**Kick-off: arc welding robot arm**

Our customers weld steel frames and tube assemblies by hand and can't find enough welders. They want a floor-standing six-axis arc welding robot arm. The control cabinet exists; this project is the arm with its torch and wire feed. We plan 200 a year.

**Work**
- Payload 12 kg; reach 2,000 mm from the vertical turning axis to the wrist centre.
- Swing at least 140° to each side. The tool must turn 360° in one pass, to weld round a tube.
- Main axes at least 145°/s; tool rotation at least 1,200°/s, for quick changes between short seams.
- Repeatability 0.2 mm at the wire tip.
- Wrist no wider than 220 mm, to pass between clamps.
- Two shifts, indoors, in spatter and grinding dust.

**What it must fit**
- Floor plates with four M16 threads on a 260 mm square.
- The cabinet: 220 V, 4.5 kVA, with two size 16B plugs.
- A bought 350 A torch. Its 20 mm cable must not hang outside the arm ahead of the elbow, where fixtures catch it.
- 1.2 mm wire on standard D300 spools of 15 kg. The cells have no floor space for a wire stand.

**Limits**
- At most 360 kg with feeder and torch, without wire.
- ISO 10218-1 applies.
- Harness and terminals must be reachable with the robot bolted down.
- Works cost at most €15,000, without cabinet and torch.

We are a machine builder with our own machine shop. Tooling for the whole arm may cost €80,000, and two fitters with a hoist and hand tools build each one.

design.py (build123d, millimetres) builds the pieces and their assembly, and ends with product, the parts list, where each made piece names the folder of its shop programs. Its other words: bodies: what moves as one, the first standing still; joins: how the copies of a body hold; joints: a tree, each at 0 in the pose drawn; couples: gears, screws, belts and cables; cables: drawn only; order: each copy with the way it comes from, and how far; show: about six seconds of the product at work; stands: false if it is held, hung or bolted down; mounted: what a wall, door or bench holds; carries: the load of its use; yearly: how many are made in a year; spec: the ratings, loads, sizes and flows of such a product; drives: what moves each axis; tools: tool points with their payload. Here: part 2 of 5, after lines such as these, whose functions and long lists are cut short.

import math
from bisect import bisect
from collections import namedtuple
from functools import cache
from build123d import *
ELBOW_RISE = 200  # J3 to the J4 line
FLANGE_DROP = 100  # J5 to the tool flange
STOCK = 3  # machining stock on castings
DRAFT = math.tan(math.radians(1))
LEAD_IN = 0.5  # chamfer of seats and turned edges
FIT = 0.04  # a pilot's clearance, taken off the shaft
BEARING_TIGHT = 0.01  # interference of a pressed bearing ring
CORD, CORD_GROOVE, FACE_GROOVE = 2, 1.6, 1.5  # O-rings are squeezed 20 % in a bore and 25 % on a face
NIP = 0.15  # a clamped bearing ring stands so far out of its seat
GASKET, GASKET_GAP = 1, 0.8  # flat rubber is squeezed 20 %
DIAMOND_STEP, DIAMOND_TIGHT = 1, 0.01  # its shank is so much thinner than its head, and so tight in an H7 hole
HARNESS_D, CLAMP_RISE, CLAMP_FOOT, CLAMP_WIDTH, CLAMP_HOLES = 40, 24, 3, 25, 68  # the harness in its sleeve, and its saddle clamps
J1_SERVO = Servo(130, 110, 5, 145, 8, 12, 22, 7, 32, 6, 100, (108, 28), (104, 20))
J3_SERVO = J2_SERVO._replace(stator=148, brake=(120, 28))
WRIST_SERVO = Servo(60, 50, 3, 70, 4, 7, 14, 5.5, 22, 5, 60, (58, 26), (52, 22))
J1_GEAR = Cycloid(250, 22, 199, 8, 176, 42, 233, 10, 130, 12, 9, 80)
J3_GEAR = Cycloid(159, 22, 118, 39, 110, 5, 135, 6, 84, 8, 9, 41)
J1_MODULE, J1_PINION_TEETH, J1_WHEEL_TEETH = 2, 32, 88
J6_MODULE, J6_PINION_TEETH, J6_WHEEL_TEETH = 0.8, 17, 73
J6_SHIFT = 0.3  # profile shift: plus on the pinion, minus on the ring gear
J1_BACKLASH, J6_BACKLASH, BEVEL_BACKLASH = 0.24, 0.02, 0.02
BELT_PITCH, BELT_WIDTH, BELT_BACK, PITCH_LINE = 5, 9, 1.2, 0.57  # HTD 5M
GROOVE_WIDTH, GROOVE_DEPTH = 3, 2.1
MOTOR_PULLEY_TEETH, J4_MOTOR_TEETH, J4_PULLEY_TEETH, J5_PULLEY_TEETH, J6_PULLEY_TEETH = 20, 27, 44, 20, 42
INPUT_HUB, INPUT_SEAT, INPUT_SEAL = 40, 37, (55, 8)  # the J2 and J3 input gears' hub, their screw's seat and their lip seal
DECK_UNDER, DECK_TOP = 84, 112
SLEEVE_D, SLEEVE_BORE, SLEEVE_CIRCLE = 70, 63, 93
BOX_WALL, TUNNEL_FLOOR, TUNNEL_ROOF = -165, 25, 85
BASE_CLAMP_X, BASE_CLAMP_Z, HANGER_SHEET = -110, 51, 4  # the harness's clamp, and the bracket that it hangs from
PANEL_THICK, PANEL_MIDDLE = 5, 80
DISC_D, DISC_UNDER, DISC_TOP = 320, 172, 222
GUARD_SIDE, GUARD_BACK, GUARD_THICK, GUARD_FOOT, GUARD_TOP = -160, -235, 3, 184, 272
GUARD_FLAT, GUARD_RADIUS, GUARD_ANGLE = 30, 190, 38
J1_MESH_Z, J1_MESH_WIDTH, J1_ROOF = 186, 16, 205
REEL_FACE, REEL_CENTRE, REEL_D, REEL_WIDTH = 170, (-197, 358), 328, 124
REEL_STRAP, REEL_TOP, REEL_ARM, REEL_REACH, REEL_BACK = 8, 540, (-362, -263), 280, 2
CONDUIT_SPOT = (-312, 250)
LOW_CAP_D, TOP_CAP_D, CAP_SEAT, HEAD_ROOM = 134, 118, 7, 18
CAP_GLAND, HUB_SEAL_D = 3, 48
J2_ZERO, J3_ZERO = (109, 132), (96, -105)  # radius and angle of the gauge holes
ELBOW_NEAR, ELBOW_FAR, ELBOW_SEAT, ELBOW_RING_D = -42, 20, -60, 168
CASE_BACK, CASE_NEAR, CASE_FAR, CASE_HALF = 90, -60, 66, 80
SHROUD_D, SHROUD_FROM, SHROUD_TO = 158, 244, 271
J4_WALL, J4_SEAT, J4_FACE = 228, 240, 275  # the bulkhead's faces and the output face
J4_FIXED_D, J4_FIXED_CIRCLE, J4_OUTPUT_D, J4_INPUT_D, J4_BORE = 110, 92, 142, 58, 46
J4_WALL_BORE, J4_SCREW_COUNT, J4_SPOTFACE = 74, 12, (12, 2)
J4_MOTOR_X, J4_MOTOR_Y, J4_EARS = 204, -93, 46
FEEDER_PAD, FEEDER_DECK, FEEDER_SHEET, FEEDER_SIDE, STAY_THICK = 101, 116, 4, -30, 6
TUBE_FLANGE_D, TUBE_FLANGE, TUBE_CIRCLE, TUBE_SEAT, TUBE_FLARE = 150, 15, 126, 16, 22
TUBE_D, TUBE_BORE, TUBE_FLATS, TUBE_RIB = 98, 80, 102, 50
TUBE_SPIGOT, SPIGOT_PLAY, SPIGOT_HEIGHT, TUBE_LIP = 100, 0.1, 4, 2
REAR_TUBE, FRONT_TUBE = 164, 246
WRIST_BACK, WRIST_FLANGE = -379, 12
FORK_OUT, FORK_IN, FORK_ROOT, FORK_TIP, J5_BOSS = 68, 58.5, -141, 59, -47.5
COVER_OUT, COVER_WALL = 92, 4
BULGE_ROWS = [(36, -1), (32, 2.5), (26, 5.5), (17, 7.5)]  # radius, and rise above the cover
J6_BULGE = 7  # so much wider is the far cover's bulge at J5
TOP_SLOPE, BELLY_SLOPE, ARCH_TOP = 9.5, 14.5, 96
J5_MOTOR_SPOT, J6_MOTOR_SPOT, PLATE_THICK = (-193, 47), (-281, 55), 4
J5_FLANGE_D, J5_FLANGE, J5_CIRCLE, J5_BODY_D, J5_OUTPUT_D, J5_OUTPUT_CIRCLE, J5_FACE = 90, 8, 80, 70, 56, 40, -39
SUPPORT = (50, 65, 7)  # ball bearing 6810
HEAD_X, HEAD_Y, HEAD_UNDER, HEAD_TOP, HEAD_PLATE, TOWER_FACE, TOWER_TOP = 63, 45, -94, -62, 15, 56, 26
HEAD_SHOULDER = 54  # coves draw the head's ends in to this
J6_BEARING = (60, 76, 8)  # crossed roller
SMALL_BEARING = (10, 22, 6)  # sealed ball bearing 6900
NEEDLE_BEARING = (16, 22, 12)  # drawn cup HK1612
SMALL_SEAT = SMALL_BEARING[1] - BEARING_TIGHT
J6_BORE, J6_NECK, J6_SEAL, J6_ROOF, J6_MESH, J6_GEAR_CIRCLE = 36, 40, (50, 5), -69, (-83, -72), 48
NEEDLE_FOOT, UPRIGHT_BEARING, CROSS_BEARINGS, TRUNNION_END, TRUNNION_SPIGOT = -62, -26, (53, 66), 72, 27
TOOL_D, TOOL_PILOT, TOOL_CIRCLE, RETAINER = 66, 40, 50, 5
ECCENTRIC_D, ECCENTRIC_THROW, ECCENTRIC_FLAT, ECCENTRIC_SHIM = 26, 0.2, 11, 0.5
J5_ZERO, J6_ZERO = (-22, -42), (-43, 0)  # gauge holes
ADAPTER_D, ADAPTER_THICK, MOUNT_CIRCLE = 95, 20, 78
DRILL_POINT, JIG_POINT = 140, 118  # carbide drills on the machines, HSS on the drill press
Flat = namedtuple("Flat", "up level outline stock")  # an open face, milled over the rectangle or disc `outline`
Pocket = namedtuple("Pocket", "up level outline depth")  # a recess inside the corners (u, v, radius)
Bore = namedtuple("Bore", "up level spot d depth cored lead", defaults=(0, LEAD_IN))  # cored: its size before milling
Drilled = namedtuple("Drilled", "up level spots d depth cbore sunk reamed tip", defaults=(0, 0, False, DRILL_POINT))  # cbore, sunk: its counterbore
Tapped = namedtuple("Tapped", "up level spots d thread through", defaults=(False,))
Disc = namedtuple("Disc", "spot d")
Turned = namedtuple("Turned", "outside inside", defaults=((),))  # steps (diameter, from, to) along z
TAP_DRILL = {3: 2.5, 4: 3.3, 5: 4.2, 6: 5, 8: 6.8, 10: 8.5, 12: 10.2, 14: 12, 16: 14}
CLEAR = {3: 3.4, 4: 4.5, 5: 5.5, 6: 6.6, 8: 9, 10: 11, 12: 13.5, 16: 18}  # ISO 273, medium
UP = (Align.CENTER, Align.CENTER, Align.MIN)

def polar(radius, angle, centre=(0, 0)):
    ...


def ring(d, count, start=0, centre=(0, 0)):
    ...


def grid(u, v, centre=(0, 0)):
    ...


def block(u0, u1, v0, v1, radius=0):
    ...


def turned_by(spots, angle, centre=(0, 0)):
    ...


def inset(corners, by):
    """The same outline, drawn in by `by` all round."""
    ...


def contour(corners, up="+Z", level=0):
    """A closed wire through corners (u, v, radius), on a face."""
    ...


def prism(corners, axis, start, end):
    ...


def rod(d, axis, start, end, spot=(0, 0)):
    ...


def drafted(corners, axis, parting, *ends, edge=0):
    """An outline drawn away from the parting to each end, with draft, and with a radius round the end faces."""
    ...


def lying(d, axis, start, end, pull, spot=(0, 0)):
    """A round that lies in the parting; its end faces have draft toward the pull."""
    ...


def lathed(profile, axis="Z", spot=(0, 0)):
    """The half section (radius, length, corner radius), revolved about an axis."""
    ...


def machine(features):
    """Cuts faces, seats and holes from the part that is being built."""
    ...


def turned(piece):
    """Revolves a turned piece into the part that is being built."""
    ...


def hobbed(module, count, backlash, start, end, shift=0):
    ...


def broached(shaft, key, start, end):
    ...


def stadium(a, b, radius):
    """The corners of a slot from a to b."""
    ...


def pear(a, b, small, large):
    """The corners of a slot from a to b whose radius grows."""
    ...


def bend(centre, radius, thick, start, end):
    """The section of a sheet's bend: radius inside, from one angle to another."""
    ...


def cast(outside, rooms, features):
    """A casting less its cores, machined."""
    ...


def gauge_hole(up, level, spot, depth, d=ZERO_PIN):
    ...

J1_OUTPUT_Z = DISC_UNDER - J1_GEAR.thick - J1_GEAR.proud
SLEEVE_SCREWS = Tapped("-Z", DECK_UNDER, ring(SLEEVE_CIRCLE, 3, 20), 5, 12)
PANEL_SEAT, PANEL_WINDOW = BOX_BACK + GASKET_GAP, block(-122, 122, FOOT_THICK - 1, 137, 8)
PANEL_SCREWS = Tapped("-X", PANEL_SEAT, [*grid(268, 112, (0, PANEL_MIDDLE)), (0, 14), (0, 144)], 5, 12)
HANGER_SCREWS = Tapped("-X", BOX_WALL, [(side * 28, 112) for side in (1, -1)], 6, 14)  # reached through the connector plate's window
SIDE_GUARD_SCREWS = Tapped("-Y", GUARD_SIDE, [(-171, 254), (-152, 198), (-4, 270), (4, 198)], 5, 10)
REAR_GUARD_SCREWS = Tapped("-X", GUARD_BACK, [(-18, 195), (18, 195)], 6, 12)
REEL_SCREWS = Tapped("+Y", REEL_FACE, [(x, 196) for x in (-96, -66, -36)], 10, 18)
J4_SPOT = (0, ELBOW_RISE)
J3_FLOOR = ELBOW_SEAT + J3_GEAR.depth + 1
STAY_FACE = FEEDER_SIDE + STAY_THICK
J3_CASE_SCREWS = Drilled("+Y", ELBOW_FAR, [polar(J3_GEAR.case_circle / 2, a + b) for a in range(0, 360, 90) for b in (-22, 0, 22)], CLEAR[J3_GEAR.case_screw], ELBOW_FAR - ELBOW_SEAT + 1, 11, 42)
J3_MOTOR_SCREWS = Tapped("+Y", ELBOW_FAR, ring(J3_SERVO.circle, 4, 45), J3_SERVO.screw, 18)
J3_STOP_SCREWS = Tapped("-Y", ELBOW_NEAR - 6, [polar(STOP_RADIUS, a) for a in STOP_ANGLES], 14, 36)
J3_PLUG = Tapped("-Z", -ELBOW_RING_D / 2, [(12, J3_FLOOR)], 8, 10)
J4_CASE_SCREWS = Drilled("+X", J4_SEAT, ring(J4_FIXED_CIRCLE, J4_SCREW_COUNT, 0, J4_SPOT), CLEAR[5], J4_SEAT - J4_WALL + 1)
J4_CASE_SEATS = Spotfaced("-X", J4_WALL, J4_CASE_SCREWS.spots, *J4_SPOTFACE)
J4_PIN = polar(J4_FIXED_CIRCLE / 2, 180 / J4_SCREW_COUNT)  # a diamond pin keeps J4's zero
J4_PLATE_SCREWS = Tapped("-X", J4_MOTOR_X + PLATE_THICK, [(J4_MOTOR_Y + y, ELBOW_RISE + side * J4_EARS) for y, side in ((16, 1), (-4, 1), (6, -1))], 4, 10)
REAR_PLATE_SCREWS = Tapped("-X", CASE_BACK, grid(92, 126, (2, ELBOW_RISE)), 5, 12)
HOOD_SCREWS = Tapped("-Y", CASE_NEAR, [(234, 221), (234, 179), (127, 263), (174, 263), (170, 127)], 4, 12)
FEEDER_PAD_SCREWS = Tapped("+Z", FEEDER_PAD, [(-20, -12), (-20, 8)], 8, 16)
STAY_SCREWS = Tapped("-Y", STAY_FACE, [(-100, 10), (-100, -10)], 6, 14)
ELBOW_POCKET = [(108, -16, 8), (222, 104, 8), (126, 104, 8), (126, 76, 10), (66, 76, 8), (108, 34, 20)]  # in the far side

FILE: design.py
ELBOW_CUTS = [
    Flat("-Y", ELBOW_SEAT, Disc((0, 0), J3_GEAR.flange + 7), STOCK),
    Flat("-Y", J3_FLOOR, Disc((0, 0), J3_GEAR.spigot - 14), STOCK),
    Bore("-Y", ELBOW_SEAT, (0, 0), J3_GEAR.spigot, J3_GEAR.depth + 1, J3_GEAR.spigot - 2 * STOCK),
    Bore("-Y", J3_FLOOR, (0, 0), *INPUT_SEAL, 46),
    Flat("-Y", CASE_NEAR, block(66, J4_MOTOR_X + PLATE_THICK, 100, 300), 50),
    Flat("-Y", CASE_NEAR, block(190, SHROUD_FROM - 3, ELBOW_RISE - 33, ELBOW_RISE + 33, 10), STOCK),
    Flat("-Y", STAY_FACE, block(-140, -88, -40, 40), STOCK),
    Flat("+Y", ELBOW_FAR, Disc((0, 0), ELBOW_RING_D + 2), STOCK),
    Bore("+Y", ELBOW_FAR, (0, 0), J3_SERVO.pilot, J3_SERVO.pilot_height + 1, 46),
    Flat("+Z", FEEDER_PAD, block(-60, 0, -62, 40), STOCK + 1),
    Flat("+X", SHROUD_TO, Disc(J4_SPOT, SHROUD_D + 6), STOCK),
    Bore("+X", SHROUD_TO, J4_SPOT, J4_OUTPUT_D + 4, 20, J4_WALL_BORE, 0),
    Bore("+X", SHROUD_TO - 20, J4_SPOT, J4_FIXED_D, SHROUD_TO - 20 - J4_SEAT, J4_WALL_BORE),
    Flat("-X", CASE_BACK, block(-135, 140, 122, 290), STOCK + 2),
    J3_CASE_SCREWS, J3_MOTOR_SCREWS, J3_STOP_SCREWS, J3_PLUG, Drilled("-Z", J3_PLUG.level, J3_PLUG.spots, TAP_DRILL[8], 30, tip=JIG_POINT), J4_PLATE_SCREWS,
    J4_CASE_SCREWS, J4_CASE_SEATS, Drilled("+X", J4_SEAT, [(J4_PIN[0], ELBOW_RISE + J4_PIN[1])], 5 - DIAMOND_STEP, J4_CASE_SCREWS.depth, reamed=True),
    REAR_PLATE_SCREWS, HOOD_SCREWS, FEEDER_PAD_SCREWS, STAY_SCREWS, gauge_hole("-Y", ELBOW_NEAR + 1, polar(*J3_ZERO), -ELBOW_NEAR),
    Drilled("+Y", SHROUD_D / 2, [(SHROUD_TO - 6, ELBOW_RISE)], 3, 1)]  # J4's zero mark


@cache
def elbow_outside():
    low, high = ELBOW_RISE - CASE_HALF, ELBOW_RISE + CASE_HALF
    plate = [(-30, 60), (0, -83), (70, -83, 22), (266, 124, 6), (250, 160), (112, 160), (112, 91, 18), (30, 91)]
    with BuildPart() as elbow:
        add(drafted(plate, "Y", 0, ELBOW_NEAR, ELBOW_FAR - 1, edge=7))
        add(drafted(stadium((64, -68), (234, 111.5), 12.5), "Y", -20, ELBOW_NEAR - 5, edge=9))  # bead along the slope
        add(drafted(Disc((0, 0), ELBOW_RING_D), "Y", 0, ELBOW_NEAR + 1, ELBOW_FAR + STOCK, edge=2))
        add(drafted(Disc((0, 0), J3_GEAR.flange + 3), "Y", ELBOW_NEAR + 4, ELBOW_SEAT - STOCK))
        add(drafted(block(-37, 36, 60, FEEDER_PAD + STOCK + 0.5, 3), "Y", 0, ELBOW_NEAR - 1, ELBOW_FAR - 2))
        add(drafted(block(-112, -70, -22, 22, 8), "Y", 0, STAY_FACE - STOCK, 6))
        for spot in J3_STOP_SCREWS.spots:
            add(drafted(Disc(spot, 28), "Y", 0, J3_STOP_SCREWS.level))
        add(drafted(stadium(polar(ELBOW_RING_D / 2 - 6, J3_ZERO[1]), polar(*J3_ZERO), 10), "Y", 0, ELBOW_NEAR + 1))  # boss of the gauge hole
        add(drafted(block(CASE_BACK - STOCK - 1.5, SHROUD_FROM + 4, low, high, 10), "Y", 0, CASE_NEAR - STOCK, CASE_FAR, edge=2)
            & prism([(-70, low - 1), (CASE_FAR + 1, low - 1, 36), (CASE_FAR + 1, high + 1, 36), (-70, high + 1)], "X", 0, 300))
        add(lying(SHROUD_D, "X", SHROUD_FROM, SHROUD_TO + STOCK - 1.5, "Y", J4_SPOT))
        add(Solid.make_loft([contour(block(114, 186, 64, low + 4), "+Y", ELBOW_NEAR + 1), contour(block(116, 180, low - 12, low + 3), "+Y", CASE_NEAR + 1)]))  # gusset
        add(lathed([(0, high - 5), (10, high - 5), (9, high + 6, 2), (0, high + 6)], "Z", (186, 0)))  # boss on the case's top
        for side in (1, -1):  # ears for the J4 motor plate
            add(drafted(block(J4_MOTOR_X + PLATE_THICK - STOCK, 226, ELBOW_RISE + side * (J4_EARS + 1) - 11, ELBOW_RISE + side * (J4_EARS + 1) + 11, 2), "Y", CASE_NEAR + 4, J4_MOTOR_Y - 13))
    return elbow.part


@cache
def elbow_rooms():
    """Reducer seats, belt room and belt window."""
    seat, shroud = J3_GEAR.spigot / 2 - STOCK, J4_OUTPUT_D / 2 - 1
    with BuildPart() as rooms:
        add(lathed([(0, -90), (seat - 1, -90), (seat, ELBOW_SEAT - STOCK), (seat, J3_FLOOR - STOCK, 3), (23, J3_FLOOR - STOCK), (23, ELBOW_FAR + STOCK), (22, 48), (0, 48)], "Y"))
        add(lathed([(0, 55), (55, 55), (55, J4_WALL), (J4_WALL_BORE / 2, J4_WALL), (J4_WALL_BORE / 2, SHROUD_TO - 20 + STOCK), (shroud, SHROUD_TO - 20 + STOCK, 3), (shroud, 305), (0, 305)], "X", J4_SPOT))
        add(drafted(block(150, J4_WALL - 1, ELBOW_RISE - 33, ELBOW_RISE + 33, 4), "Y", -30, -90))
        add(drafted(ELBOW_POCKET, "Y", 45, ELBOW_NEAR + 16, edge=4))
    return rooms.part


def make_elbow_housing():
    return cast(elbow_outside(), elbow_rooms(), ELBOW_CUTS)


# ---------------------------------------------------------------- forearm tubes, along z from their rear face
TUBE_SPOTS = [polar(TUBE_CIRCLE / 2, a + b) for a in range(45, 360, 90) for b in (-12, 12)]
DOWEL_SPOT, DOWEL_SUNK = (0, TUBE_CIRCLE / 2), 8
Tube = namedtuple("Tube", "length recess deep holes")


def dowel_hole(up, level):
    return Drilled(up, level, [DOWEL_SPOT], 5, DOWEL_SUNK + 1, reamed=True, tip=JIG_POINT)


def flange_holes(rear, front):
    """All bolts go in from behind. The key of each reaches it through the thread in the rear flange, which is still empty."""
    return [Tapped("-Z", rear, TUBE_SPOTS, 8, TUBE_SEAT - rear, True), Drilled("+Z", front, TUBE_SPOTS, CLEAR[8], TUBE_SEAT + 2), dowel_hole("+Z", front)]


REAR = Tube(REAR_TUBE, J4_OUTPUT_D, TUBE_LIP, [*flange_holes(TUBE_LIP, REAR_TUBE), Drilled("+X", TUBE_FLANGE_D / 2, [(0, 6)], 3, 1, tip=JIG_POINT)])  # with J4's zero mark
FRONT = Tube(FRONT_TUBE, TUBE_SPIGOT, SPIGOT_HEIGHT + 0.5, [*flange_holes(0, FRONT_TUBE), dowel_hole("-Z", 0)])


def tube_blank(tube):
    """A barrel with a flat rib on each side, flaring into both flanges."""
    rim, end, half, rib = TUBE_FLANGE_D / 2, tube.length, TUBE_FLATS / 2, TUBE_RIB / 2
    flare = [(rim, TUBE_FLANGE, 4), (TUBE_D / 2, TUBE_FLANGE + 11, TUBE_FLARE)]
    with BuildPart() as blank:
        add(lathed([(0, 0), (rim, 0), *flare, *((r, end - z, radius) for r, z, radius in flare[::-1]), (rim, end), (0, end)]))
        add(prism([(half, -rib, 3), (half, rib, 3), (38, rib + 2), (-38, rib + 2), (-half, rib, 3), (-half, -rib, 3), (-38, -rib - 2), (38, -rib - 2)], "Z", 12, end - 12))
    return blank.part


def tip_pockets():
    """Cored into the rear flare, for the bolts' tips."""
    return [rod(15, "Z", TUBE_SEAT, 40, spot) for spot in TUBE_SPOTS]


def washer_seats(tube):
    """Milled into the front flare from four sides."""
    (far, aside), seat, top = TUBE_SPOTS[0], tube.length - TUBE_SEAT, 70
    return [Pocket(up, int(up[0] + "1") * top, block(side * aside - 12.5, side * aside + 12.5, seat - 16, seat, 4.5), top - math.floor(far - 8.5))
            for up in ("+X", "+Y", "-X", "-Y") for side in (1, -1)]


def forearm_tube(tube):
    end, spigot = tube.length, (TUBE_SPIGOT - SPIGOT_PLAY) / 2
    with BuildPart() as part:
        add(tube_blank(tube))
        add(lathed([(0, end), (spigot, end), (spigot, end + SPIGOT_HEIGHT - LEAD_IN), (spigot - LEAD_IN, end + SPIGOT_HEIGHT), (0, end + SPIGOT_HEIGHT)]))
        Cylinder(TUBE_BORE / 2, end + SPIGOT_HEIGHT, align=UP, mode=Mode.SUBTRACT)
        add(tip_pockets(), mode=Mode.SUBTRACT)
        machine([Bore("-Z", 0, (0, 0), tube.recess, tube.deep), *washer_seats(tube), *tube.holes])
    return part.part


def make_rear_tube():
    return forearm_tube(REAR)


def make_front_tube():
    return forearm_tube(FRONT)


# ---------------------------------------------------------------- wrist housing and its covers
def wrist_outline():
    """The side of the housing: an arch over the torch cable, two slopes and the round tip."""
    top, belly = 90 - TOP_SLOPE, -90 - BELLY_SLOPE
    quarter = (top - belly) / 4
    tip = [(*polar(FORK_TIP / math.cos(math.radians(quarter)), a), FORK_TIP) for a in (belly + quarter, top - quarter)]
    crest = polar((ARCH_TOP - polar(FORK_TIP, top)[1]) / math.sin(math.radians(TOP_SLOPE)), 180 - TOP_SLOPE, polar(FORK_TIP, top))
    back = WRIST_BACK + WRIST_FLANGE
    return [(back, -17, 10), (-320, -17, 16), (*polar(264, 180 - BELLY_SLOPE, polar(FORK_TIP, belly)), 70), *tip, (*crest, 200), (back, ARCH_TOP, 40)]


COVER_OUTLINE = inset(wrist_outline(), FORK_OUT * DRAFT)
COVER_SPOTS = [(-327, 88), (-234, 88), (-128, 73), (-35, 57.5), (48, -17.5), (-55, -38.5), (-154, -13), (-254, 12), (-340, -9), (-359, 34)]
PLATE_SPOTS = [(42, 0), (-42, 9), (-42, -9)]  # one between the belt's strands, two behind the pulley
WRIST_SCREWS = Tapped("-X", WRIST_BACK, TUBE_SPOTS, 8, 14)
J5_CASE_SCREWS = Tapped("-Y", J5_FLANGE - FORK_OUT, ring(J5_CIRCLE, 8, 22.5), 4, 9)
J5_PLATE_SCREWS = Tapped("-Y", -FORK_OUT, turned_by(PLATE_SPOTS, -TOP_SLOPE, J5_MOTOR_SPOT), 4, 10)
J6_PLATE_SCREWS = Tapped("+Y", FORK_OUT, turned_by(PLATE_SPOTS, 0, J6_MOTOR_SPOT), 4, 10)
SUPPORT_SCREWS = Tapped("+Y", FORK_OUT, ring(SUPPORT[1] + 6, 3, 50), 4, FORK_OUT - FORK_IN, True)  # their heads hold the bearing
COVER_SCREWS = {side: Tapped(side + "Y", int(side + "1") * FORK_OUT, COVER_SPOTS, 4, 15) for side in "+-"}
LEAD_HOLES = Drilled("-Z", -2, [(J5_MOTOR_SPOT[0] - 5, 47), (J6_MOTOR_SPOT[0], -47)], 18, 28)
CLIP_SCREWS = Tapped("-Z", 0, [(-324, side * 36) for side in (1, -1)], 5, 10)  # in bosses under the tunnel's roof
LEAD_GROMMET_FEET, ECCENTRIC_Z = (9.5, 17.2), -38
WRIST_CUTS = [
    *(Flat(side + "Y", int(side + "1") * FORK_OUT, block(WRIST_BACK - 72, 135, -110, 130), STOCK) for side in "+-"),
    Bore("-Y", -FORK_OUT, (0, 0), J5_FLANGE_D + 1, J5_FLANGE, J5_BODY_D - 2 * STOCK, 0),
    Bore("-Y", J5_FLANGE - FORK_OUT, (0, 0), J5_BODY_D, 15, J5_BODY_D - 2 * STOCK),
    Bore("+Y", FORK_OUT, (0, 0), SUPPORT[1], SUPPORT[2], 59),
    Flat("-X", WRIST_BACK, Disc((0, 0), TUBE_FLANGE_D + 6), STOCK + 1),
    Bore("-X", WRIST_BACK, (0, 0), TUBE_SPIGOT, SPIGOT_HEIGHT + 0.5, 60),
    dowel_hole("-X", WRIST_BACK)._replace(tip=DRILL_POINT), WRIST_SCREWS, J5_CASE_SCREWS, J5_PLATE_SCREWS, J6_PLATE_SCREWS, SUPPORT_SCREWS, *COVER_SCREWS.values(), LEAD_HOLES, CLIP_SCREWS,
    gauge_hole("+Y", FORK_OUT, J5_ZERO, FORK_OUT - FORK_IN + 1, 5), Drilled("+Y", FORK_OUT, [(0, ECCENTRIC_Z)], 5, FORK_OUT - FORK_IN + 1)]  # the last lets a key reach the eccentric's screws
WRIST_ARCH = [(-352, -100), (-352, -76), (-316, -24, 90), (-246, 0, 120), (-190, -2), (-190, -100)]
BELLY_PADS = [(-96, -70), (-162, -140)]  # their ends, along the belly
ARCH_LIP, ARCH_STEP = 9, 2.5  # a lower band runs round the arch


@cache
def wrist_outside():
    raw, front = FORK_OUT + STOCK, WRIST_BACK + WRIST_FLANGE
    with BuildPart() as housing:
        add(drafted(wrist_outline(), "Y", 0, -raw, raw))
        add(drafted(block(FORK_TIP - 8, FORK_TIP + 6, -19, 19, 2), "Y", 0, raw - 0.5))  # pad on the far cheek's tip
        add(drafted(block(FORK_TIP - 8, FORK_TIP + 5, -9, 9, 2), "Y", 0, 0.5 - raw))  # and on the near one's
        add([drafted(turned_by(block(*ends, -FORK_TIP - 4, -FORK_TIP + 6, 2), -BELLY_SLOPE), "Y", 0, 0.5 - raw) for ends in BELLY_PADS])
        add(lying(TUBE_FLANGE_D, "X", WRIST_BACK - STOCK + 0.5, front + 1.4, "Y") & prism(block(-raw, raw, -80, 80), "X", -400, 0))
        for step, arch in ((0, inset(WRIST_ARCH, -ARCH_LIP)), (ARCH_STEP, WRIST_ARCH)):
            skirt = lathed([(0, front - 2), (73 - step, front - 2), (70 - step, -200), (0, -200)], "X") & prism(block(step - 66, 66 - step, -80, 20), "X", -400, 0)
            add(skirt - prism(arch, "Y", -80, 80))
    return housing.part

@cache
def wrist_rooms():
    """The fork's gap and the tunnel for the torch cable."""
    front = WRIST_BACK + WRIST_FLANGE
    roof = [(front + 6, -110), (front + 6, 17), (-246, 17, 60), (FORK_ROOT, -2, 6), (FORK_ROOT, 125), (90, 125), (90, -110)]
    with BuildPart() as rooms:
        add(prism(roof, "Y", -FORK_IN, FORK_IN) & (rod(2 * FORK_IN - 1, "X", -400, -200) + prism(block(-70, 70, -110, 130), "X", -290, 100)))
        add(lathed([(0, -FORK_IN - 1), (53, -FORK_IN - 1), (51, J5_BOSS, 2), (0, J5_BOSS)], "Y"), mode=Mode.SUBTRACT)
        add([lathed([(0, CLIP_SCREWS.level), (7.5, CLIP_SCREWS.level, 1), (8.5, 20), (0, 20)], "Z", spot) for spot in CLIP_SCREWS.spots], mode=Mode.SUBTRACT)
        add(rod(60, "X", WRIST_BACK - 35, front + 14))
        add(drafted(Disc((0, 0), J5_BODY_D - 2 * STOCK), "Y", 0, -95))
        add(drafted(Disc((0, 0), 60), "Y", 0, 95))
        for spot, angle in ((J5_MOTOR_SPOT, -TOP_SLOPE), (J6_MOTOR_SPOT, 0)):
            add(drafted(turned_by(block(-35, 35, -32.5, 32.5, 5), angle, spot), "Y", 0, -95, 95))
        add(drafted([(-353, 38, 4), (-332, 38, 4), (-332, 80, 4), (-353, 68, 4)], "Y", 0, -95, 95))
    return rooms.part


def make_wrist_housing():
    return cast(wrist_outside(), wrist_rooms(), WRIST_CUTS)


COVER_SEAT = 14  # from the joint face to the screw heads


def cover_cuts(side):
    sense, under, crown = int(side + "1"), "-Y" if side == "+" else "+Y", COVER_OUT + BULGE_ROWS[-1][1]
    sunk = crown - FORK_OUT - COVER_SEAT
    joint = sense * (FORK_OUT + GASKET_GAP)
    return [Flat(under, joint, block(-450, 140, -130, 170), STOCK + GASKET_GAP),
            Drilled(under, joint, COVER_SPOTS, CLEAR[4], COVER_SEAT), Drilled(side + "Y", sense * crown, COVER_SPOTS, CLEAR[4], sunk + 1, 8, sunk)]


@cache
def cover_shapes(side):
    """A pan with a long bulge over its belt, and its hollow. The far one's bulge widens over the large pulley."""
    sense, motor = int(side + "1"), J6_MOTOR_SPOT if side == "+" else (J5_MOTOR_SPOT[0] - 4, J5_MOTOR_SPOT[1] - 2)
    rim, wider = sense * (FORK_OUT - STOCK), J6_BULGE * (side == "+")

    def bulge(wall):
        return Solid.make_loft([contour(pear(motor, (0, 0), radius - wall, radius + wider - wall), "+Y", sense * (COVER_OUT + rise - wall)) for radius, rise in BULGE_ROWS])
    with BuildPart() as room:
        add(drafted(inset(COVER_OUTLINE, COVER_WALL), "Y", rim - sense, sense * (COVER_OUT - COVER_WALL), edge=2))
        add(bulge(COVER_WALL))
        add([drafted(Disc(spot, 14.5), "Y", sense * COVER_OUT, rim - 2 * sense) for spot in COVER_SPOTS], mode=Mode.SUBTRACT)
    with BuildPart() as cover:
        add(drafted(COVER_OUTLINE, "Y", rim, sense * COVER_OUT, edge=4))
        add(bulge(0))
    return cover.part, room.part


def wrist_cover(side):
    return cast(*cover_shapes(side), cover_cuts(side))


def make_j5_belt_cover():
    return wrist_cover("-")


def make_j6_belt_cover():
    return wrist_cover("+")


# ---------------------------------------------------------------- wrist head
UPRIGHT_SPOT = (0, J6_MODULE * (J6_PINION_TEETH + J6_WHEEL_TEETH) / 2)
CHAMBER_D, CHAMBER_FLOOR = 32, UPRIGHT_BEARING + SMALL_BEARING[2]
PLATE_Y = HEAD_PLATE / 2 - HEAD_Y
HEAD_FACE, ECCENTRIC_SPOT = HEAD_UNDER + NIP, (-ECCENTRIC_THROW, UPRIGHT_SPOT[1])
HEAD_BOLTS = Drilled("-Z", HEAD_FACE, [(side * (HEAD_SHOULDER - 6), PLATE_Y) for side in (-1, 1)], CLEAR[5], HEAD_TOP - HEAD_UNDER + 1, 10, 6)
HEAD_DOWELS = Drilled("+Z", HEAD_TOP, [(-36, PLATE_Y), (36, PLATE_Y)], 5, 9, reamed=True)
RETAINER_SCREWS = Tapped("-Z", HEAD_FACE, grid(74, 76), 5, 10)
TRUNNION_SCREWS = Tapped("+Y", TOWER_FACE, grid(33, 17), 4, 8)
ECCENTRIC_SCREWS = Tapped("+Y", TOWER_FACE, [(side * 4.5, ECCENTRIC_Z) for side in (1, -1)], 4, 8.5, True)  # one against the other they turn the sleeve, and lock it
SPUR_PLUGS = Tapped("+Y", TOWER_FACE, [(side * 20, -78) for side in (1, -1)], 5, 7)  # each gear room has a grease inlet and an outlet
BEVEL_PLUGS = [Tapped(side + "X", int(side + "1") * 24.5, [(44, 0)], 5, 12, True) for side in "+-"]
HEAD_CUTS = [
    Flat("-Z", HEAD_FACE, block(-135, 135, -70, 80), STOCK + 1.5),
    Bore("-Z", HEAD_FACE, (0, 0), J6_BEARING[1], J6_BEARING[2] - NIP, 36),
    Bore("-Z", HEAD_UNDER + J6_BEARING[2], (0, 0), 70, J6_ROOF - HEAD_UNDER - J6_BEARING[2], 36, 0),
    Bore("-Z", J6_ROOF, (0, 0), *J6_SEAL, 36),
    Bore("-Z", J6_ROOF + J6_SEAL[1], (0, 0), J6_NECK + 3, 9, 36, 0),
    Flat("+Z", HEAD_TOP, block(-85, 85, -62, -20), STOCK + 1),
    Flat("+Z", TOWER_TOP, Disc(UPRIGHT_SPOT, 45), STOCK),
    Bore("+Z", TOWER_TOP, UPRIGHT_SPOT, CHAMBER_D, TOWER_TOP - CHAMBER_FLOOR),
    Bore("+Z", CHAMBER_FLOOR, UPRIGHT_SPOT, 17, CHAMBER_FLOOR - J6_MESH[0] + 1, 0, 0),
    Bore("+Z", CHAMBER_FLOOR, ECCENTRIC_SPOT, ECCENTRIC_D, CHAMBER_FLOOR - NEEDLE_FOOT + ECCENTRIC_SHIM, 17),
    Flat("+Y", TOWER_FACE, block(-135, 135, -115, 55), STOCK + 1.5),
    Bore("+Y", TOWER_FACE, (0, 0), TRUNNION_SPIGOT, 14),
    HEAD_BOLTS, HEAD_DOWELS, RETAINER_SCREWS, TRUNNION_SCREWS, ECCENTRIC_SCREWS, Drilled("+Y", TOWER_FACE, SPUR_PLUGS.spots, TAP_DRILL[5], 30), SPUR_PLUGS, *BEVEL_PLUGS,
    gauge_hole("+Y", TOWER_FACE, J5_ZERO, 8, 5), gauge_hole("-Z", HEAD_FACE, J6_ZERO, 8, 4)]


@cache
def head_outside():
    under, top = HEAD_UNDER - STOCK - 1, HEAD_TOP + STOCK + 0.5
    cove = [(HEAD_SHOULDER, 0), (HEAD_SHOULDER, HEAD_TOP - 7, 8), (HEAD_X + 2, HEAD_TOP - 18), (HEAD_X + 2, 0)]
    with BuildPart() as head:
        add(drafted(block(-HEAD_Y - 1, HEAD_Y + 1, under, top, 3), "X", 0, -HEAD_X - 1, HEAD_X + 1) & prism(block(-HEAD_X, HEAD_X, -HEAD_Y - 1.5, HEAD_Y + 1.5, 8), "Z", -110, 0))
        add([prism([(side * x, *rest) for x, *rest in cove], "Y", -2 * HEAD_Y, 2 * HEAD_Y) for side in (1, -1)], mode=Mode.SUBTRACT)
        add(lying(36, "Z", under + 2, 0, "X", UPRIGHT_SPOT))
        add(lying(CHAMBER_D + 7, "Z", CHAMBER_FLOOR - 6, TOWER_TOP + STOCK - 1, "X", UPRIGHT_SPOT))
        add(lying(49, "Y", UPRIGHT_SPOT[1], TOWER_FACE + STOCK, "X"))
        add(prism([(-44, under + 2, 4), (0, under + 1), (44, under + 2, 4), (44, HEAD_TOP, 10), (23, 5), (0, 6), (-23, 5), (-44, HEAD_TOP, 10)], "Y", HEAD_Y - 5, TOWER_FACE + 5)
            & drafted(block(HEAD_Y - 4, TOWER_FACE + STOCK, -110, 20), "X", 0, -50, 50))
    return head.part


def head_rooms():
    return [rod(36, "Z", HEAD_UNDER - 30, HEAD_TOP + 25)]


def make_wrist_head():
    return cast(head_outside(), head_rooms(), HEAD_CUTS)


# ---------------------------------------------------------------- turned, milled and hobbed pieces
def shaft_part(piece, features=()):
    with BuildPart() as part:
        turned(piece)
        machine(features)
    return part.part


J1_INPUT_TOP, J1_INPUT_CIRCLE = J1_MESH_Z + 4, 100
SLEEVE_TOP, SLEEVE_STEP, SLEEVE_RING = DISC_TOP + 2, J1_OUTPUT_Z - 1, DECK_UNDER + 12  # its O-ring passes only the base's lead-in
SLEEVE = Turned([(106, DECK_UNDER - 5, DECK_UNDER), (J1_GEAR.bore - FIT, DECK_UNDER, SLEEVE_STEP), (SLEEVE_D - FIT, SLEEVE_STEP, SLEEVE_TOP)], [(SLEEVE_BORE, DECK_UNDER - 5, SLEEVE_TOP)])
SLEEVE_GROOVE = (J1_GEAR.bore - 2 * CORD_GROOVE, SLEEVE_RING - 1.4, SLEEVE_RING + 1.4)
SLEEVE_HOLES = [Drilled("-Z", DECK_UNDER - 5, SLEEVE_SCREWS.spots, CLEAR[5], 6)]


def make_j1_cable_sleeve():
    floor, start, end = SLEEVE_GROOVE
    with BuildPart() as sleeve:
        turned(SLEEVE)
        add(lathed(block(floor / 2, J1_GEAR.bore, start, end)), mode=Mode.SUBTRACT)
        machine(SLEEVE_HOLES)
    return sleeve.part


J1_WHEEL = Turned([(J1_MODULE * (J1_WHEEL_TEETH + 2), 0, J1_MESH_WIDTH)], [(116, 0, 4), (76, 4, 10), (120, 10, J1_MESH_WIDTH)])
J1_WHEEL_HOLES = [Drilled("+Z", 10, ring(J1_INPUT_CIRCLE, 6), CLEAR[6], 7)]


def make_j1_centre_gear():
    with BuildPart() as gear:
        turned(J1_WHEEL)
        hobbed(J1_MODULE, J1_WHEEL_TEETH, J1_BACKLASH, 0, J1_MESH_WIDTH)
        machine(J1_WHEEL_HOLES)
    return gear.part


J1_PINION_LENGTH = J1_SERVO.reach - J1_SERVO.collar + 0.5
J1_PINION = Turned([(J1_MODULE * (J1_PINION_TEETH + 2), 0, J1_MESH_WIDTH + 0.5), (40, J1_MESH_WIDTH + 0.5, J1_PINION_LENGTH)], [(J1_SERVO.shaft, 0, J1_PINION_LENGTH)])


def make_j1_pinion():
    with BuildPart() as gear:
        turned(J1_PINION)
        hobbed(J1_MODULE, J1_PINION_TEETH, J1_BACKLASH, 0, J1_MESH_WIDTH + 0.5)
        broached(J1_SERVO.shaft, J1_SERVO.key, 0, J1_PINION_LENGTH)
    return gear.part


def hub_cap(d, proud):
    """An O-ring on its step holds it with about 150 N."""
    return Turned([(d - 2 * CORD_GROOVE, 0, CAP_GLAND), (d - 0.3, CAP_GLAND, CAP_SEAT + proud)])


LOW_CAP, TOP_CAP = hub_cap(LOW_CAP_D, 1), hub_cap(TOP_CAP_D, 0.5)
CAP_WINDOW = [(24, 0, 3.5), (43, -35, 3.5), (55.5, -12, 40), (55.5, 12, 40), (43, 35, 3.5)]
CAP_WINDOWS = [Pocket("+Z", CAP_SEAT + 0.5, turned_by(CAP_WINDOW, angle), 5.5) for angle in (30, 150, 270)]


def make_shoulder_cap():
    return shaft_part(LOW_CAP)


def make_elbow_cap():
    return shaft_part(TOP_CAP, CAP_WINDOWS)


SPINDLE_D, SPINDLE_FLANGE, SPINDLE_CIRCLE, SPINDLE_LENGTH = 20, 6, 33, 96  # its screws lie inside the spool's hub
SPINDLE = Turned([(44, 0, SPINDLE_FLANGE), (SPINDLE_D - 0.1, SPINDLE_FLANGE, SPINDLE_LENGTH)])
SPINDLE_HOLES = [Drilled("+Z", SPINDLE_FLANGE, ring(SPINDLE_CIRCLE, 3), CLEAR[6], SPINDLE_FLANGE + 1), Tapped("+Z", SPINDLE_LENGTH, [(0, 0)], 10, 20)]


def make_reel_spindle():
    return shaft_part(SPINDLE, SPINDLE_HOLES)


REEL_SKIN, REEL_ROUND = 1.5, 20
SPINDLE_FOOT = REEL_FACE + REEL_STRAP + REEL_BACK
WIRE_GUIDE_D, WIRE_GUIDE_TIP = 15, 468
WIRE_X, WIRE_Z = CONDUIT_SPOT[0] - REEL_CENTRE[0], SPINDLE_FOOT + REEL_WIDTH - CONDUIT_SPOT[1]
WIRE_SLOT = Pocket("+Z", REEL_WIDTH, stadium((WIRE_X, 98), (WIRE_X, 132), 10), REEL_WIDTH - WIRE_Z + 8)


def make_reel_cover():
    """Spun; its rim meets the reel plate, and its slot slides over the wire guide."""
    radius = REEL_D / 2
    with BuildPart() as cover:
        add(lathed([(0, 0), (radius, 0, REEL_ROUND), (radius, REEL_WIDTH), (0, REEL_WIDTH)]))
        add(lathed([(0, REEL_SKIN), (radius - REEL_SKIN, REEL_SKIN, REEL_ROUND - REEL_SKIN), (radius - REEL_SKIN, REEL_WIDTH + 1), (0, REEL_WIDTH + 1)]), mode=Mode.SUBTRACT)
        Hole(CLEAR[10] / 2)
        machine([WIRE_SLOT])
    return cover.part


J4_SLEEVE_D, J4_SLEEVE_BORE, J4_SLEEVE_CIRCLE, REAR_PLATE_THICK = J4_BORE - 2, 41, 58, 4
J4_SLEEVE_START, J4_SLEEVE_END = -5, J4_FACE - CASE_BACK + REAR_PLATE_THICK + 6
J4_SLEEVE = Turned([(68, J4_SLEEVE_START, 0), (J4_SLEEVE_D, 0, J4_SLEEVE_END)], [(J4_SLEEVE_BORE, J4_SLEEVE_START, J4_SLEEVE_END)])
J4_SLEEVE_HOLES = [Drilled("-Z", J4_SLEEVE_START, ring(J4_SLEEVE_CIRCLE, 3, 90), CLEAR[4], 6)]


def make_j4_cable_sleeve():
    return shaft_part(J4_SLEEVE, J4_SLEEVE_HOLES)


def pulley_d(teeth):
    return round(teeth * BELT_PITCH / math.pi - 2 * PITCH_LINE, 2)


Pulley = namedtuple("Pulley", "teeth blank rim key holes", defaults=((),))
MOTOR_HUB = WRIST_SERVO.reach - WRIST_SERVO.collar + 0.5
DRIVEN_HUB, DRIVEN_SHAFT, DRIVEN_KEY, SPACER_THICK = 12.5, 10, 3, 2.5
J4_INPUT_CIRCLE = (J4_INPUT_D + J4_BORE) / 2


def motor_pulley(teeth, *hub):
    d, end = pulley_d(teeth), hub[0][1] if hub else MOTOR_HUB
    return Pulley(teeth, Turned([(d + 5, 0, 2), (d, 2, end), *hub], [(WRIST_SERVO.shaft, 0, MOTOR_HUB)]), (2, end), WRIST_SERVO.key)


def driven_pulley(teeth):
    d = pulley_d(teeth)
    return Pulley(teeth, Turned([(d + 5, 0, 1.5), (d, 1.5, DRIVEN_HUB)], [(DRIVEN_SHAFT, 0, DRIVEN_HUB)]), (1.5, DRIVEN_HUB), DRIVEN_KEY)


MOTOR_PULLEY, J5_PULLEY, J6_PULLEY = motor_pulley(MOTOR_PULLEY_TEETH), driven_pulley(J5_PULLEY_TEETH), driven_pulley(J6_PULLEY_TEETH)
J4_MOTOR_PULLEY = motor_pulley(J4_MOTOR_TEETH, (25, MOTOR_HUB - 4, MOTOR_HUB))  # beyond the belt it is turned down, clear of the cover's cast bosses
J4_PULLEY = Pulley(J4_PULLEY_TEETH, Turned([(pulley_d(J4_PULLEY_TEETH) + 5, 0, 3), (pulley_d(J4_PULLEY_TEETH), 3, 14)], [(J4_INPUT_D, 0, 3), (J4_BORE, 3, 14)]), (3, 14), 0,
                   [Drilled("+Z", 14, ring(J4_INPUT_CIRCLE, 6), CLEAR[3], 12)])
PULLEY_SPACER = Turned([(13, 0, 1), (20, 1, 2 * SPACER_THICK)], [(DRIVEN_SHAFT + 0.1, 0, 2 * SPACER_THICK)])  # the bar's end, before it is parted off


def pulley(p):
    radius = pulley_d(p.teeth) / 2
    with BuildPart() as wheel:
        turned(p.blank)
        with BuildSketch(Plane.XY.offset(p.rim[0])):
            with PolarLocations(radius - GROOVE_DEPTH + 3, p.teeth):
                SlotOverall(6, GROOVE_WIDTH)
        extrude(amount=p.rim[1] - p.rim[0], mode=Mode.SUBTRACT)
        if p.key:
            broached(p.blank.inside[0][0], p.key, 0, p.blank.inside[0][2])
        machine(p.holes)
    return wheel.part


def make_wrist_motor_pulley():
    return pulley(MOTOR_PULLEY)


def make_j4_motor_pulley():
    return pulley(J4_MOTOR_PULLEY)


def make_j4_pulley():
    return pulley(J4_PULLEY)


def make_j5_pulley():
    return pulley(J5_PULLEY)


def make_j6_pulley():
    return pulley(J6_PULLEY)


def make_pulley_spacer():
    """Its nose bears on a bearing's inner ring, and its wide face on the aluminium pulley."""
    return shaft_part(PULLEY_SPACER, [Flat("+Z", SPACER_THICK, Disc((0, 0), 22), SPACER_THICK)])


TRUNNION_START = CROSS_BEARINGS[0]
TRUNNION = Turned([(TRUNNION_SPIGOT - FIT, TRUNNION_START, TOWER_FACE), (SUPPORT[0] + BEARING_TIGHT, TOWER_FACE, TRUNNION_END)],
                  [(SMALL_SEAT, TRUNNION_START, CROSS_BEARINGS[0] + SMALL_BEARING[2]), (19, CROSS_BEARINGS[0] + SMALL_BEARING[2], CROSS_BEARINGS[1]), (SMALL_SEAT, CROSS_BEARINGS[1], TRUNNION_END)])
TRUNNION_HOLES = [Drilled("+Z", TRUNNION_END, TRUNNION_SCREWS.spots, CLEAR[4], 17, 8, 7)]


def make_trunnion():
    return shaft_part(TRUNNION, TRUNNION_HOLES)


# Both bevel gears are pressed on: their seats hold 12 and 18 N m, against 5.1 and 7.7 at J6's peak, and the flats only back them up.
BEVEL_PINION_BORE, BEVEL_WHEEL_BORE, BEVEL_FLAT, BEVEL_TIGHT, BEVEL_SHIM = 7, 9, 0.6, 0.02, 0.3
BEVEL_TOE, BEVEL_WHEEL_TOP = UPRIGHT_SPOT[1] + 10, -8.5
PULLEY_FOOT = TRUNNION_END + SPACER_THICK
PULLEY_END = PULLEY_FOOT + DRIVEN_HUB
CROSS_END = PULLEY_END - 0.5
# J6's pulley is drawn onto a tight seat, which holds 9 N m against 5.1; its key backs it up.
CROSS_SHAFT = Turned([(BEVEL_PINION_BORE + BEVEL_TIGHT, BEVEL_TOE, CROSS_BEARINGS[0]), (SMALL_BEARING[0], CROSS_BEARINGS[0], CROSS_BEARINGS[0] + SMALL_BEARING[2]),
                      (12.5, CROSS_BEARINGS[0] + SMALL_BEARING[2], CROSS_BEARINGS[1]), (SMALL_BEARING[0] + BEARING_TIGHT, CROSS_BEARINGS[1], CROSS_END)])
KEY_SEAT = Pocket("+X", DRIVEN_SHAFT / 2, stadium((0, PULLEY_FOOT + DRIVEN_KEY / 2), (0, CROSS_END + DRIVEN_KEY / 2), DRIVEN_KEY / 2), 1.8)  # open at the shaft's end
PULLEY_THREAD = Tapped("+Z", CROSS_END, [(0, 0)], 4, 10)
CROSS_CUTS = [Flat("+X", BEVEL_PINION_BORE / 2 - BEVEL_FLAT, block(-10, 10, BEVEL_TOE - 3, CROSS_BEARINGS[0]), 1), KEY_SEAT, PULLEY_THREAD]


def make_cross_shaft():
    return shaft_part(CROSS_SHAFT, CROSS_CUTS)


# At J6's peak the teeth push with 1,200 N: the needle bearing takes 2 kN of its 9.7, the neck bends at 100 MPa, and the pinion tilts 0.02 over its face.
PINION_TOP, JOURNAL_TOP = J6_MESH[1] + 0.5, UPRIGHT_BEARING - 3
UPRIGHT_SHAFT = Turned([(J6_MODULE * (J6_PINION_TEETH + 2 + 2 * J6_SHIFT), J6_MESH[0], NEEDLE_FOOT - 4), (NEEDLE_BEARING[0], NEEDLE_FOOT - 4, JOURNAL_TOP), (12.6, JOURNAL_TOP, UPRIGHT_BEARING),
                        (SMALL_BEARING[0], UPRIGHT_BEARING, CHAMBER_FLOOR - 0.5), (BEVEL_WHEEL_BORE + BEVEL_TIGHT, CHAMBER_FLOOR - 0.5, BEVEL_WHEEL_TOP - 0.5)])
UPRIGHT_NECK = (12, PINION_TOP, NEEDLE_FOOT, 1.5)  # the hob runs out in it: diameter, ends, radius of its corners
PINION_TEETH_ENDS = (J6_MESH[0], PINION_TOP + 1)
UPRIGHT_CUTS = [Flat("+X", BEVEL_WHEEL_BORE / 2 - BEVEL_FLAT, block(-10, 10, CHAMBER_FLOOR - 0.5, BEVEL_WHEEL_TOP + 3), 1), Tapped("+Z", BEVEL_WHEEL_TOP - 0.5, [(0, 0)], 4, 9)]


def make_j6_pinion_shaft():
    floor, start, end, radius = UPRIGHT_NECK
    with BuildPart() as shaft:
        turned(UPRIGHT_SHAFT)
        add(lathed([(floor / 2, start, radius), (floor, start), (floor, end), (floor / 2, end, radius)]), mode=Mode.SUBTRACT)
        hobbed(J6_MODULE, J6_PINION_TEETH, J6_BACKLASH, *PINION_TEETH_ENDS, J6_SHIFT)
        machine(UPRIGHT_CUTS)
    return shaft.part


NEEDLE_TOP, NEEDLE_SEAT = NEEDLE_FOOT + NEEDLE_BEARING[2], NEEDLE_BEARING[1] - BEARING_TIGHT
ECCENTRIC = Turned([(ECCENTRIC_D + 0.5, NEEDLE_FOOT, CHAMBER_FLOOR)], [(NEEDLE_SEAT, NEEDLE_FOOT, NEEDLE_TOP), (19, NEEDLE_TOP, UPRIGHT_BEARING), (SMALL_SEAT, UPRIGHT_BEARING, CHAMBER_FLOOR)])
ECCENTRIC_OUTSIDE = ECCENTRIC_D - 0.02
ECCENTRIC_CUT = Flat("+Y", ECCENTRIC_FLAT, block(-20, 20, ECCENTRIC_Z - 8, ECCENTRIC_Z + 8), 3)


def make_j6_eccentric_sleeve():
    """Carries the upright shaft's bearings. Turned 20 degrees either way, it moves the pinion 0.07 into or out of mesh."""
    with BuildPart() as sleeve:
        turned(ECCENTRIC)
        add(rod(ECCENTRIC_OUTSIDE, "Z", NEEDLE_FOOT, CHAMBER_FLOOR, (-ECCENTRIC_THROW, 0)), mode=Mode.INTERSECT)
        machine([ECCENTRIC_CUT])
    return sleeve.part


RACE_TOP = HEAD_UNDER + J6_BEARING[2]
GEAR_SEAT, GEAR_TIGHT = J6_NECK + 1, 0.02  # the ring gear is pressed on, and so runs true with the bearing
J6_WHEEL = Turned([(J6_MODULE * (J6_WHEEL_TEETH + 2 - 2 * J6_SHIFT), *J6_MESH)], [(GEAR_SEAT, *J6_MESH)])
J6_WHEEL_HOLES = [Drilled("+Z", J6_MESH[1], ring(J6_GEAR_CIRCLE, 12, 15), CLEAR[3], J6_MESH[1] - J6_MESH[0] + 1)]


def make_j6_ring_gear():
    with BuildPart() as gear:
        turned(J6_WHEEL)
        hobbed(J6_MODULE, J6_WHEEL_TEETH, J6_BACKLASH, *J6_MESH, -J6_SHIFT)
        machine(J6_WHEEL_HOLES)
    return gear.part


RACE_WASHER = Turned([(65, RACE_TOP, RACE_TOP + 1.5), (54, RACE_TOP + 1.5, J6_MESH[0])], [(GEAR_SEAT + 0.1, RACE_TOP, J6_MESH[0])])
RACE_WASHER_HOLES = [Drilled("+Z", J6_MESH[0], J6_WHEEL_HOLES[0].spots, CLEAR[3], 4)]


def make_j6_clamp_ring():
    return shaft_part(RACE_WASHER, RACE_WASHER_HOLES)


TOOL_FLANGE = Turned([(TOOL_D, -FLANGE_DROP, HEAD_UNDER), (J6_BEARING[0] + BEARING_TIGHT, HEAD_UNDER, RACE_TOP - NIP),
                      (GEAR_SEAT + GEAR_TIGHT, RACE_TOP - NIP, J6_MESH[1]), (J6_NECK - FIT, J6_MESH[1], HEAD_TOP - 1)],
                     [(TOOL_PILOT, -FLANGE_DROP, 3.5 - FLANGE_DROP), (J6_BORE, 3.5 - FLANGE_DROP, HEAD_TOP - 1)])
TOOL_SCREWS = Tapped("-Z", -FLANGE_DROP, ring(TOOL_CIRCLE, 6), 4, 9)  # tool face: pilot 40 H7, six M4 and a 4 H7 pin hole on a 50 circle
J6_GEAR_SCREWS = Tapped("+Z", RACE_TOP - NIP, J6_WHEEL_HOLES[0].spots, 3, 9)
TOOL_PIN, MOUNT_PIN, PIN_D, PIN_SUNK = polar(TOOL_CIRCLE / 2, 30), polar(MOUNT_CIRCLE / 2, 45), 4, 6
TOOL_CUTS = [TOOL_SCREWS, J6_GEAR_SCREWS, Drilled("-Z", -FLANGE_DROP, [TOOL_PIN], PIN_D, PIN_SUNK + 0.5, reamed=True)]


def make_tool_flange():
    return shaft_part(TOOL_FLANGE, TOOL_CUTS)


ADAPTER_UNDER = -FLANGE_DROP - ADAPTER_THICK
ADAPTER = Turned([(ADAPTER_D, ADAPTER_UNDER, -FLANGE_DROP), (TOOL_PILOT - FIT, -FLANGE_DROP, 3 - FLANGE_DROP)], [(64, ADAPTER_UNDER, ADAPTER_UNDER + 3), (35, ADAPTER_UNDER + 3, 3 - FLANGE_DROP)])
ADAPTER_BOLTS = Drilled("-Z", ADAPTER_UNDER + 3, TOOL_SCREWS.spots, CLEAR[4], 18, 8, 5)
MOUNT_SCREWS = Tapped("-Z", ADAPTER_UNDER, ring(MOUNT_CIRCLE, 6, 15), 5, 12)
ADAPTER_CUTS = [ADAPTER_BOLTS, MOUNT_SCREWS, Drilled("-Z", ADAPTER_BOLTS.level, [TOOL_PIN], PIN_D - DIAMOND_STEP, ADAPTER_BOLTS.depth, reamed=True),
                Drilled("-Z", ADAPTER_UNDER, [MOUNT_PIN], PIN_D - DIAMOND_STEP, PIN_SUNK + 0.5, reamed=True), gauge_hole("-Z", ADAPTER_UNDER, J6_ZERO, ADAPTER_THICK + 1, 4)]


def make_torch_adapter():
    return shaft_part(ADAPTER, ADAPTER_CUTS)


def head_plate_outline():
    """Two nearly upright sides from its foot to a crown round J5."""
    foot, radius = HEAD_SHOULDER, FORK_TIP - 6
    quarter = (math.pi / 2 - math.atan2(HEAD_TOP, foot) - math.acos(radius / math.hypot(foot, HEAD_TOP))) / 2
    return [(-foot, HEAD_TOP, 1), (foot, HEAD_TOP, 1), *((side * radius * math.tan(quarter), radius, radius) for side in (1, -1))]


HEAD_PLATE_SCREWS = Tapped("-Z", HEAD_TOP, HEAD_BOLTS.spots, 5, 12)
J5_OUTPUT_BOLTS = Drilled("+Y", HEAD_PLATE - HEAD_Y, ring(J5_OUTPUT_CIRCLE, 8), CLEAR[4], HEAD_PLATE, 8, 5)
HEAD_PLATE_CUTS = [Bore("-Y", -HEAD_Y, (0, 0), J5_OUTPUT_D, J5_FACE + HEAD_Y), J5_OUTPUT_BOLTS, HEAD_PLATE_SCREWS, HEAD_DOWELS._replace(up="-Z")]


def make_head_plate():
    with BuildPart() as plate:
        extrude(Face(contour(head_plate_outline(), "+Y", -HEAD_Y)), HEAD_PLATE, dir=(0, 1, 0))
        machine(HEAD_PLATE_CUTS)
    return plate.part


FEEDER_SPACER = block(-38, -2, -24, 20, 4)
FEEDER_SPACER_HOLES = [Drilled("+Z", FEEDER_DECK, FEEDER_PAD_SCREWS.spots, CLEAR[8], 16)]


def make_feeder_spacer():
    with BuildPart() as spacer:
        extrude(Face(contour(FEEDER_SPACER, "+Z", FEEDER_PAD)), FEEDER_DECK - FEEDER_PAD, dir=(0, 0, 1))
        machine(FEEDER_SPACER_HOLES)
    return spacer.part


# ---------------------------------------------------------------- sheet pieces, the flat ones drawn on z = 0
Blank = namedtuple("Blank", "thick outline openings tapped", defaults=((), ()))


def holes(spots, d):
    return [Disc(spot, d) for spot in spots]


def sheet(blank):
    with BuildPart() as plate:
        extrude(Face(contour(blank.outline), [contour(o) for o in blank.openings]), blank.thick, dir=(0, 0, 1))
        machine(blank.tapped)
    return plate.part


def through(thick, spots, d):
    return Tapped("+Z", thick, spots, d, thick, True)


SOCKET_SPOTS, SOCKET_HOLES, WELD_SPOT, GAS_SPOT, EARTH_SPOT = [(-50, 106), (-50, 54)], (103, 32), (38, 108), (90, 116), (16, 80)
BOARD_SPOT, BOARD_SIZE, BOARD_HOLES, BOARD_THICK, BOARD_RISE, BATTERY_SPOT = (62, 50), (88, 40), (80, 32), 1.6, 8, (84, 86)
BATTERY_HOLES = 32
BOARD_PLUGS = (28, -26)  # along the board: from the battery, to the encoders
PANEL = Blank(PANEL_THICK, block(-141, 141, 7, 151, 8),
              [*holes(PANEL_SCREWS.spots, CLEAR[5]), *(block(u - 43, u + 43, v - 17.5, v + 17.5, 3) for u, v in SOCKET_SPOTS), Disc(WELD_SPOT, 24), Disc(BATTERY_SPOT, 21)],
              [through(PANEL_THICK, [s for spot in SOCKET_SPOTS for s in grid(*SOCKET_HOLES, spot)] + ring(40, 2, 90, WELD_SPOT), 4), through(PANEL_THICK, [GAS_SPOT], 10),
               through(PANEL_THICK, [EARTH_SPOT], 5), through(PANEL_THICK, grid(*BOARD_HOLES, BOARD_SPOT) + ring(BATTERY_HOLES, 2, 0, BATTERY_SPOT), 3)])
PANEL_GASKET = Blank(GASKET, PANEL.outline, [*holes(PANEL_SCREWS.spots, CLEAR[5]), PANEL_WINDOW])


def make_connector_plate():
    return sheet(PANEL)


def make_connector_gasket():
    return sheet(PANEL_GASKET)


HANGER_UNDER, HANGER_HALF = BASE_CLAMP_Z + CLAMP_RISE, CLAMP_HOLES / 2 + 10
HANGER_BEND = (BOX_WALL + HANGER_SHEET, HANGER_UNDER + 2 * HANGER_SHEET)  # its centre

HANGER_EAR = [(side * HANGER_HALF, HANGER_SCREWS.spots[0][1] + 12, 6) for side in (1, -1)]
HANGER_TIP = [(BASE_CLAMP_X + CLAMP_WIDTH / 2, side * HANGER_HALF, 6) for side in (-1, 1)]
BASE_CLAMP_SPOTS = ring(CLAMP_HOLES, 2, 90, (BASE_CLAMP_X, 0))


def make_base_clamp_bracket():
    """Reaches under the tunnel's roof with the harness's clamp, and comes out through the window with the harness."""
    x, z = HANGER_BEND
    with BuildPart() as bracket:
        add(prism([(x, -HANGER_HALF), *HANGER_TIP, (x, HANGER_HALF)], "Z", HANGER_UNDER, HANGER_UNDER + HANGER_SHEET))
        extrude(Plane.XZ.offset(HANGER_HALF) * bend(HANGER_BEND, HANGER_SHEET, HANGER_SHEET, 180, 270), 2 * HANGER_HALF, dir=(0, 1, 0))
        add(prism([(HANGER_HALF, z), *HANGER_EAR, (-HANGER_HALF, z)], "X", BOX_WALL - HANGER_SHEET, BOX_WALL))
        add([rod(CLEAR[6], "Z", HANGER_UNDER - 1, z, spot) for spot in BASE_CLAMP_SPOTS] + [rod(CLEAR[6], "X", BOX_WALL - 10, x, spot) for spot in HANGER_SCREWS.spots], mode=Mode.SUBTRACT)
    return bracket.part


@cache
def wrist_gasket():
    """The print of a belt cover's rim and bosses."""
    opening = Face(contour(inset(COVER_OUTLINE, COVER_WALL))) - [Face(contour(Disc(spot, 13))) for spot in COVER_SPOTS]
    return Blank(GASKET, COVER_OUTLINE, [*holes(COVER_SPOTS, CLEAR[4]), opening.face().outer_wire()])


def make_wrist_gasket():
    return sheet(wrist_gasket())


def make_battery_board():
    with BuildPart() as board:
        with BuildSketch():
            Rectangle(*BOARD_SIZE)
            with GridLocations(*BOARD_HOLES, 2, 2):
                Circle(1.6, mode=Mode.SUBTRACT)
        extrude(amount=BOARD_THICK)
    return board.part


SIDE_GUARD = Blank(GUARD_THICK, [(-170, 180, 2), (21, 182, 2), (8, 262, 60), (-9, 296, 4), (-48, 272, 60), (-130, 262, 200), (-193, 266, 2)], holes(SIDE_GUARD_SCREWS.spots, CLEAR[5]))


def make_side_guard():
    return sheet(SIDE_GUARD)


def make_rear_guard():
    """Flat in the middle, rolled toward both sides."""
    with BuildPart() as guard:
        with BuildSketch(Plane.XY.offset(GUARD_FOOT)):
            with Locations((GUARD_BACK - GUARD_THICK / 2, 0)):
                Rectangle(GUARD_THICK, 2 * GUARD_FLAT)
            for side in (1, -1):
                add(bend((GUARD_BACK + GUARD_RADIUS, side * GUARD_FLAT), GUARD_RADIUS, GUARD_THICK, *sorted((180, 180 - side * GUARD_ANGLE))))
        extrude(amount=GUARD_TOP - GUARD_FOOT, dir=(0, 0, 1))
        add([rod(CLEAR[6], "X", GUARD_BACK - 5, GUARD_BACK + 1, spot) for spot in REAR_GUARD_SCREWS.spots], mode=Mode.SUBTRACT)
    return guard.part


REEL_BEND = REEL_TOP - 2 * REEL_STRAP - 2  # where the strap's bend begins
REEL_FOOT = [(REEL_ARM[0], 436, 8), (-120, 181, 8), (-18, 181, 8), (-18, 238, 8), (REEL_ARM[1], 476, 8)]
SPINDLE_SCREWS = Tapped("+Y", REEL_FACE + REEL_STRAP, [(REEL_CENTRE[0] + u, REEL_CENTRE[1] - v) for u, v in SPINDLE_HOLES[0].spots], 6, REEL_STRAP, True)
CONDUIT_THREAD = Tapped("+Z", REEL_TOP, [CONDUIT_SPOT], 10, REEL_STRAP, True)


def make_reel_bracket():
    radius = REEL_TOP - REEL_BEND - REEL_STRAP
    root = REEL_FACE + REEL_STRAP + radius
    with BuildPart() as bracket:
        add(prism([*REEL_FOOT, (REEL_ARM[1], REEL_BEND), (REEL_ARM[0], REEL_BEND)], "Y", REEL_FACE, REEL_FACE + REEL_STRAP))
        extrude(Plane.YZ.offset(REEL_ARM[0]) * bend((root, REEL_BEND), radius, REEL_STRAP, 90, 180), REEL_ARM[1] - REEL_ARM[0], dir=(1, 0, 0))
        add(prism([(REEL_ARM[0], root), (REEL_ARM[1], root), (REEL_ARM[1], REEL_REACH, 12), (REEL_ARM[0], REEL_REACH, 12)], "Z", REEL_TOP - REEL_STRAP, REEL_TOP))
        add([rod(CLEAR[10], "Y", REEL_FACE - 1, root, spot) for spot in REEL_SCREWS.spots], mode=Mode.SUBTRACT)
        machine([SPINDLE_SCREWS, CONDUIT_THREAD])
    return bracket.part


REEL_PLATE = Blank(REEL_BACK, Disc((0, 0), REEL_D), holes(SPINDLE_HOLES[0].spots, CLEAR[6]))
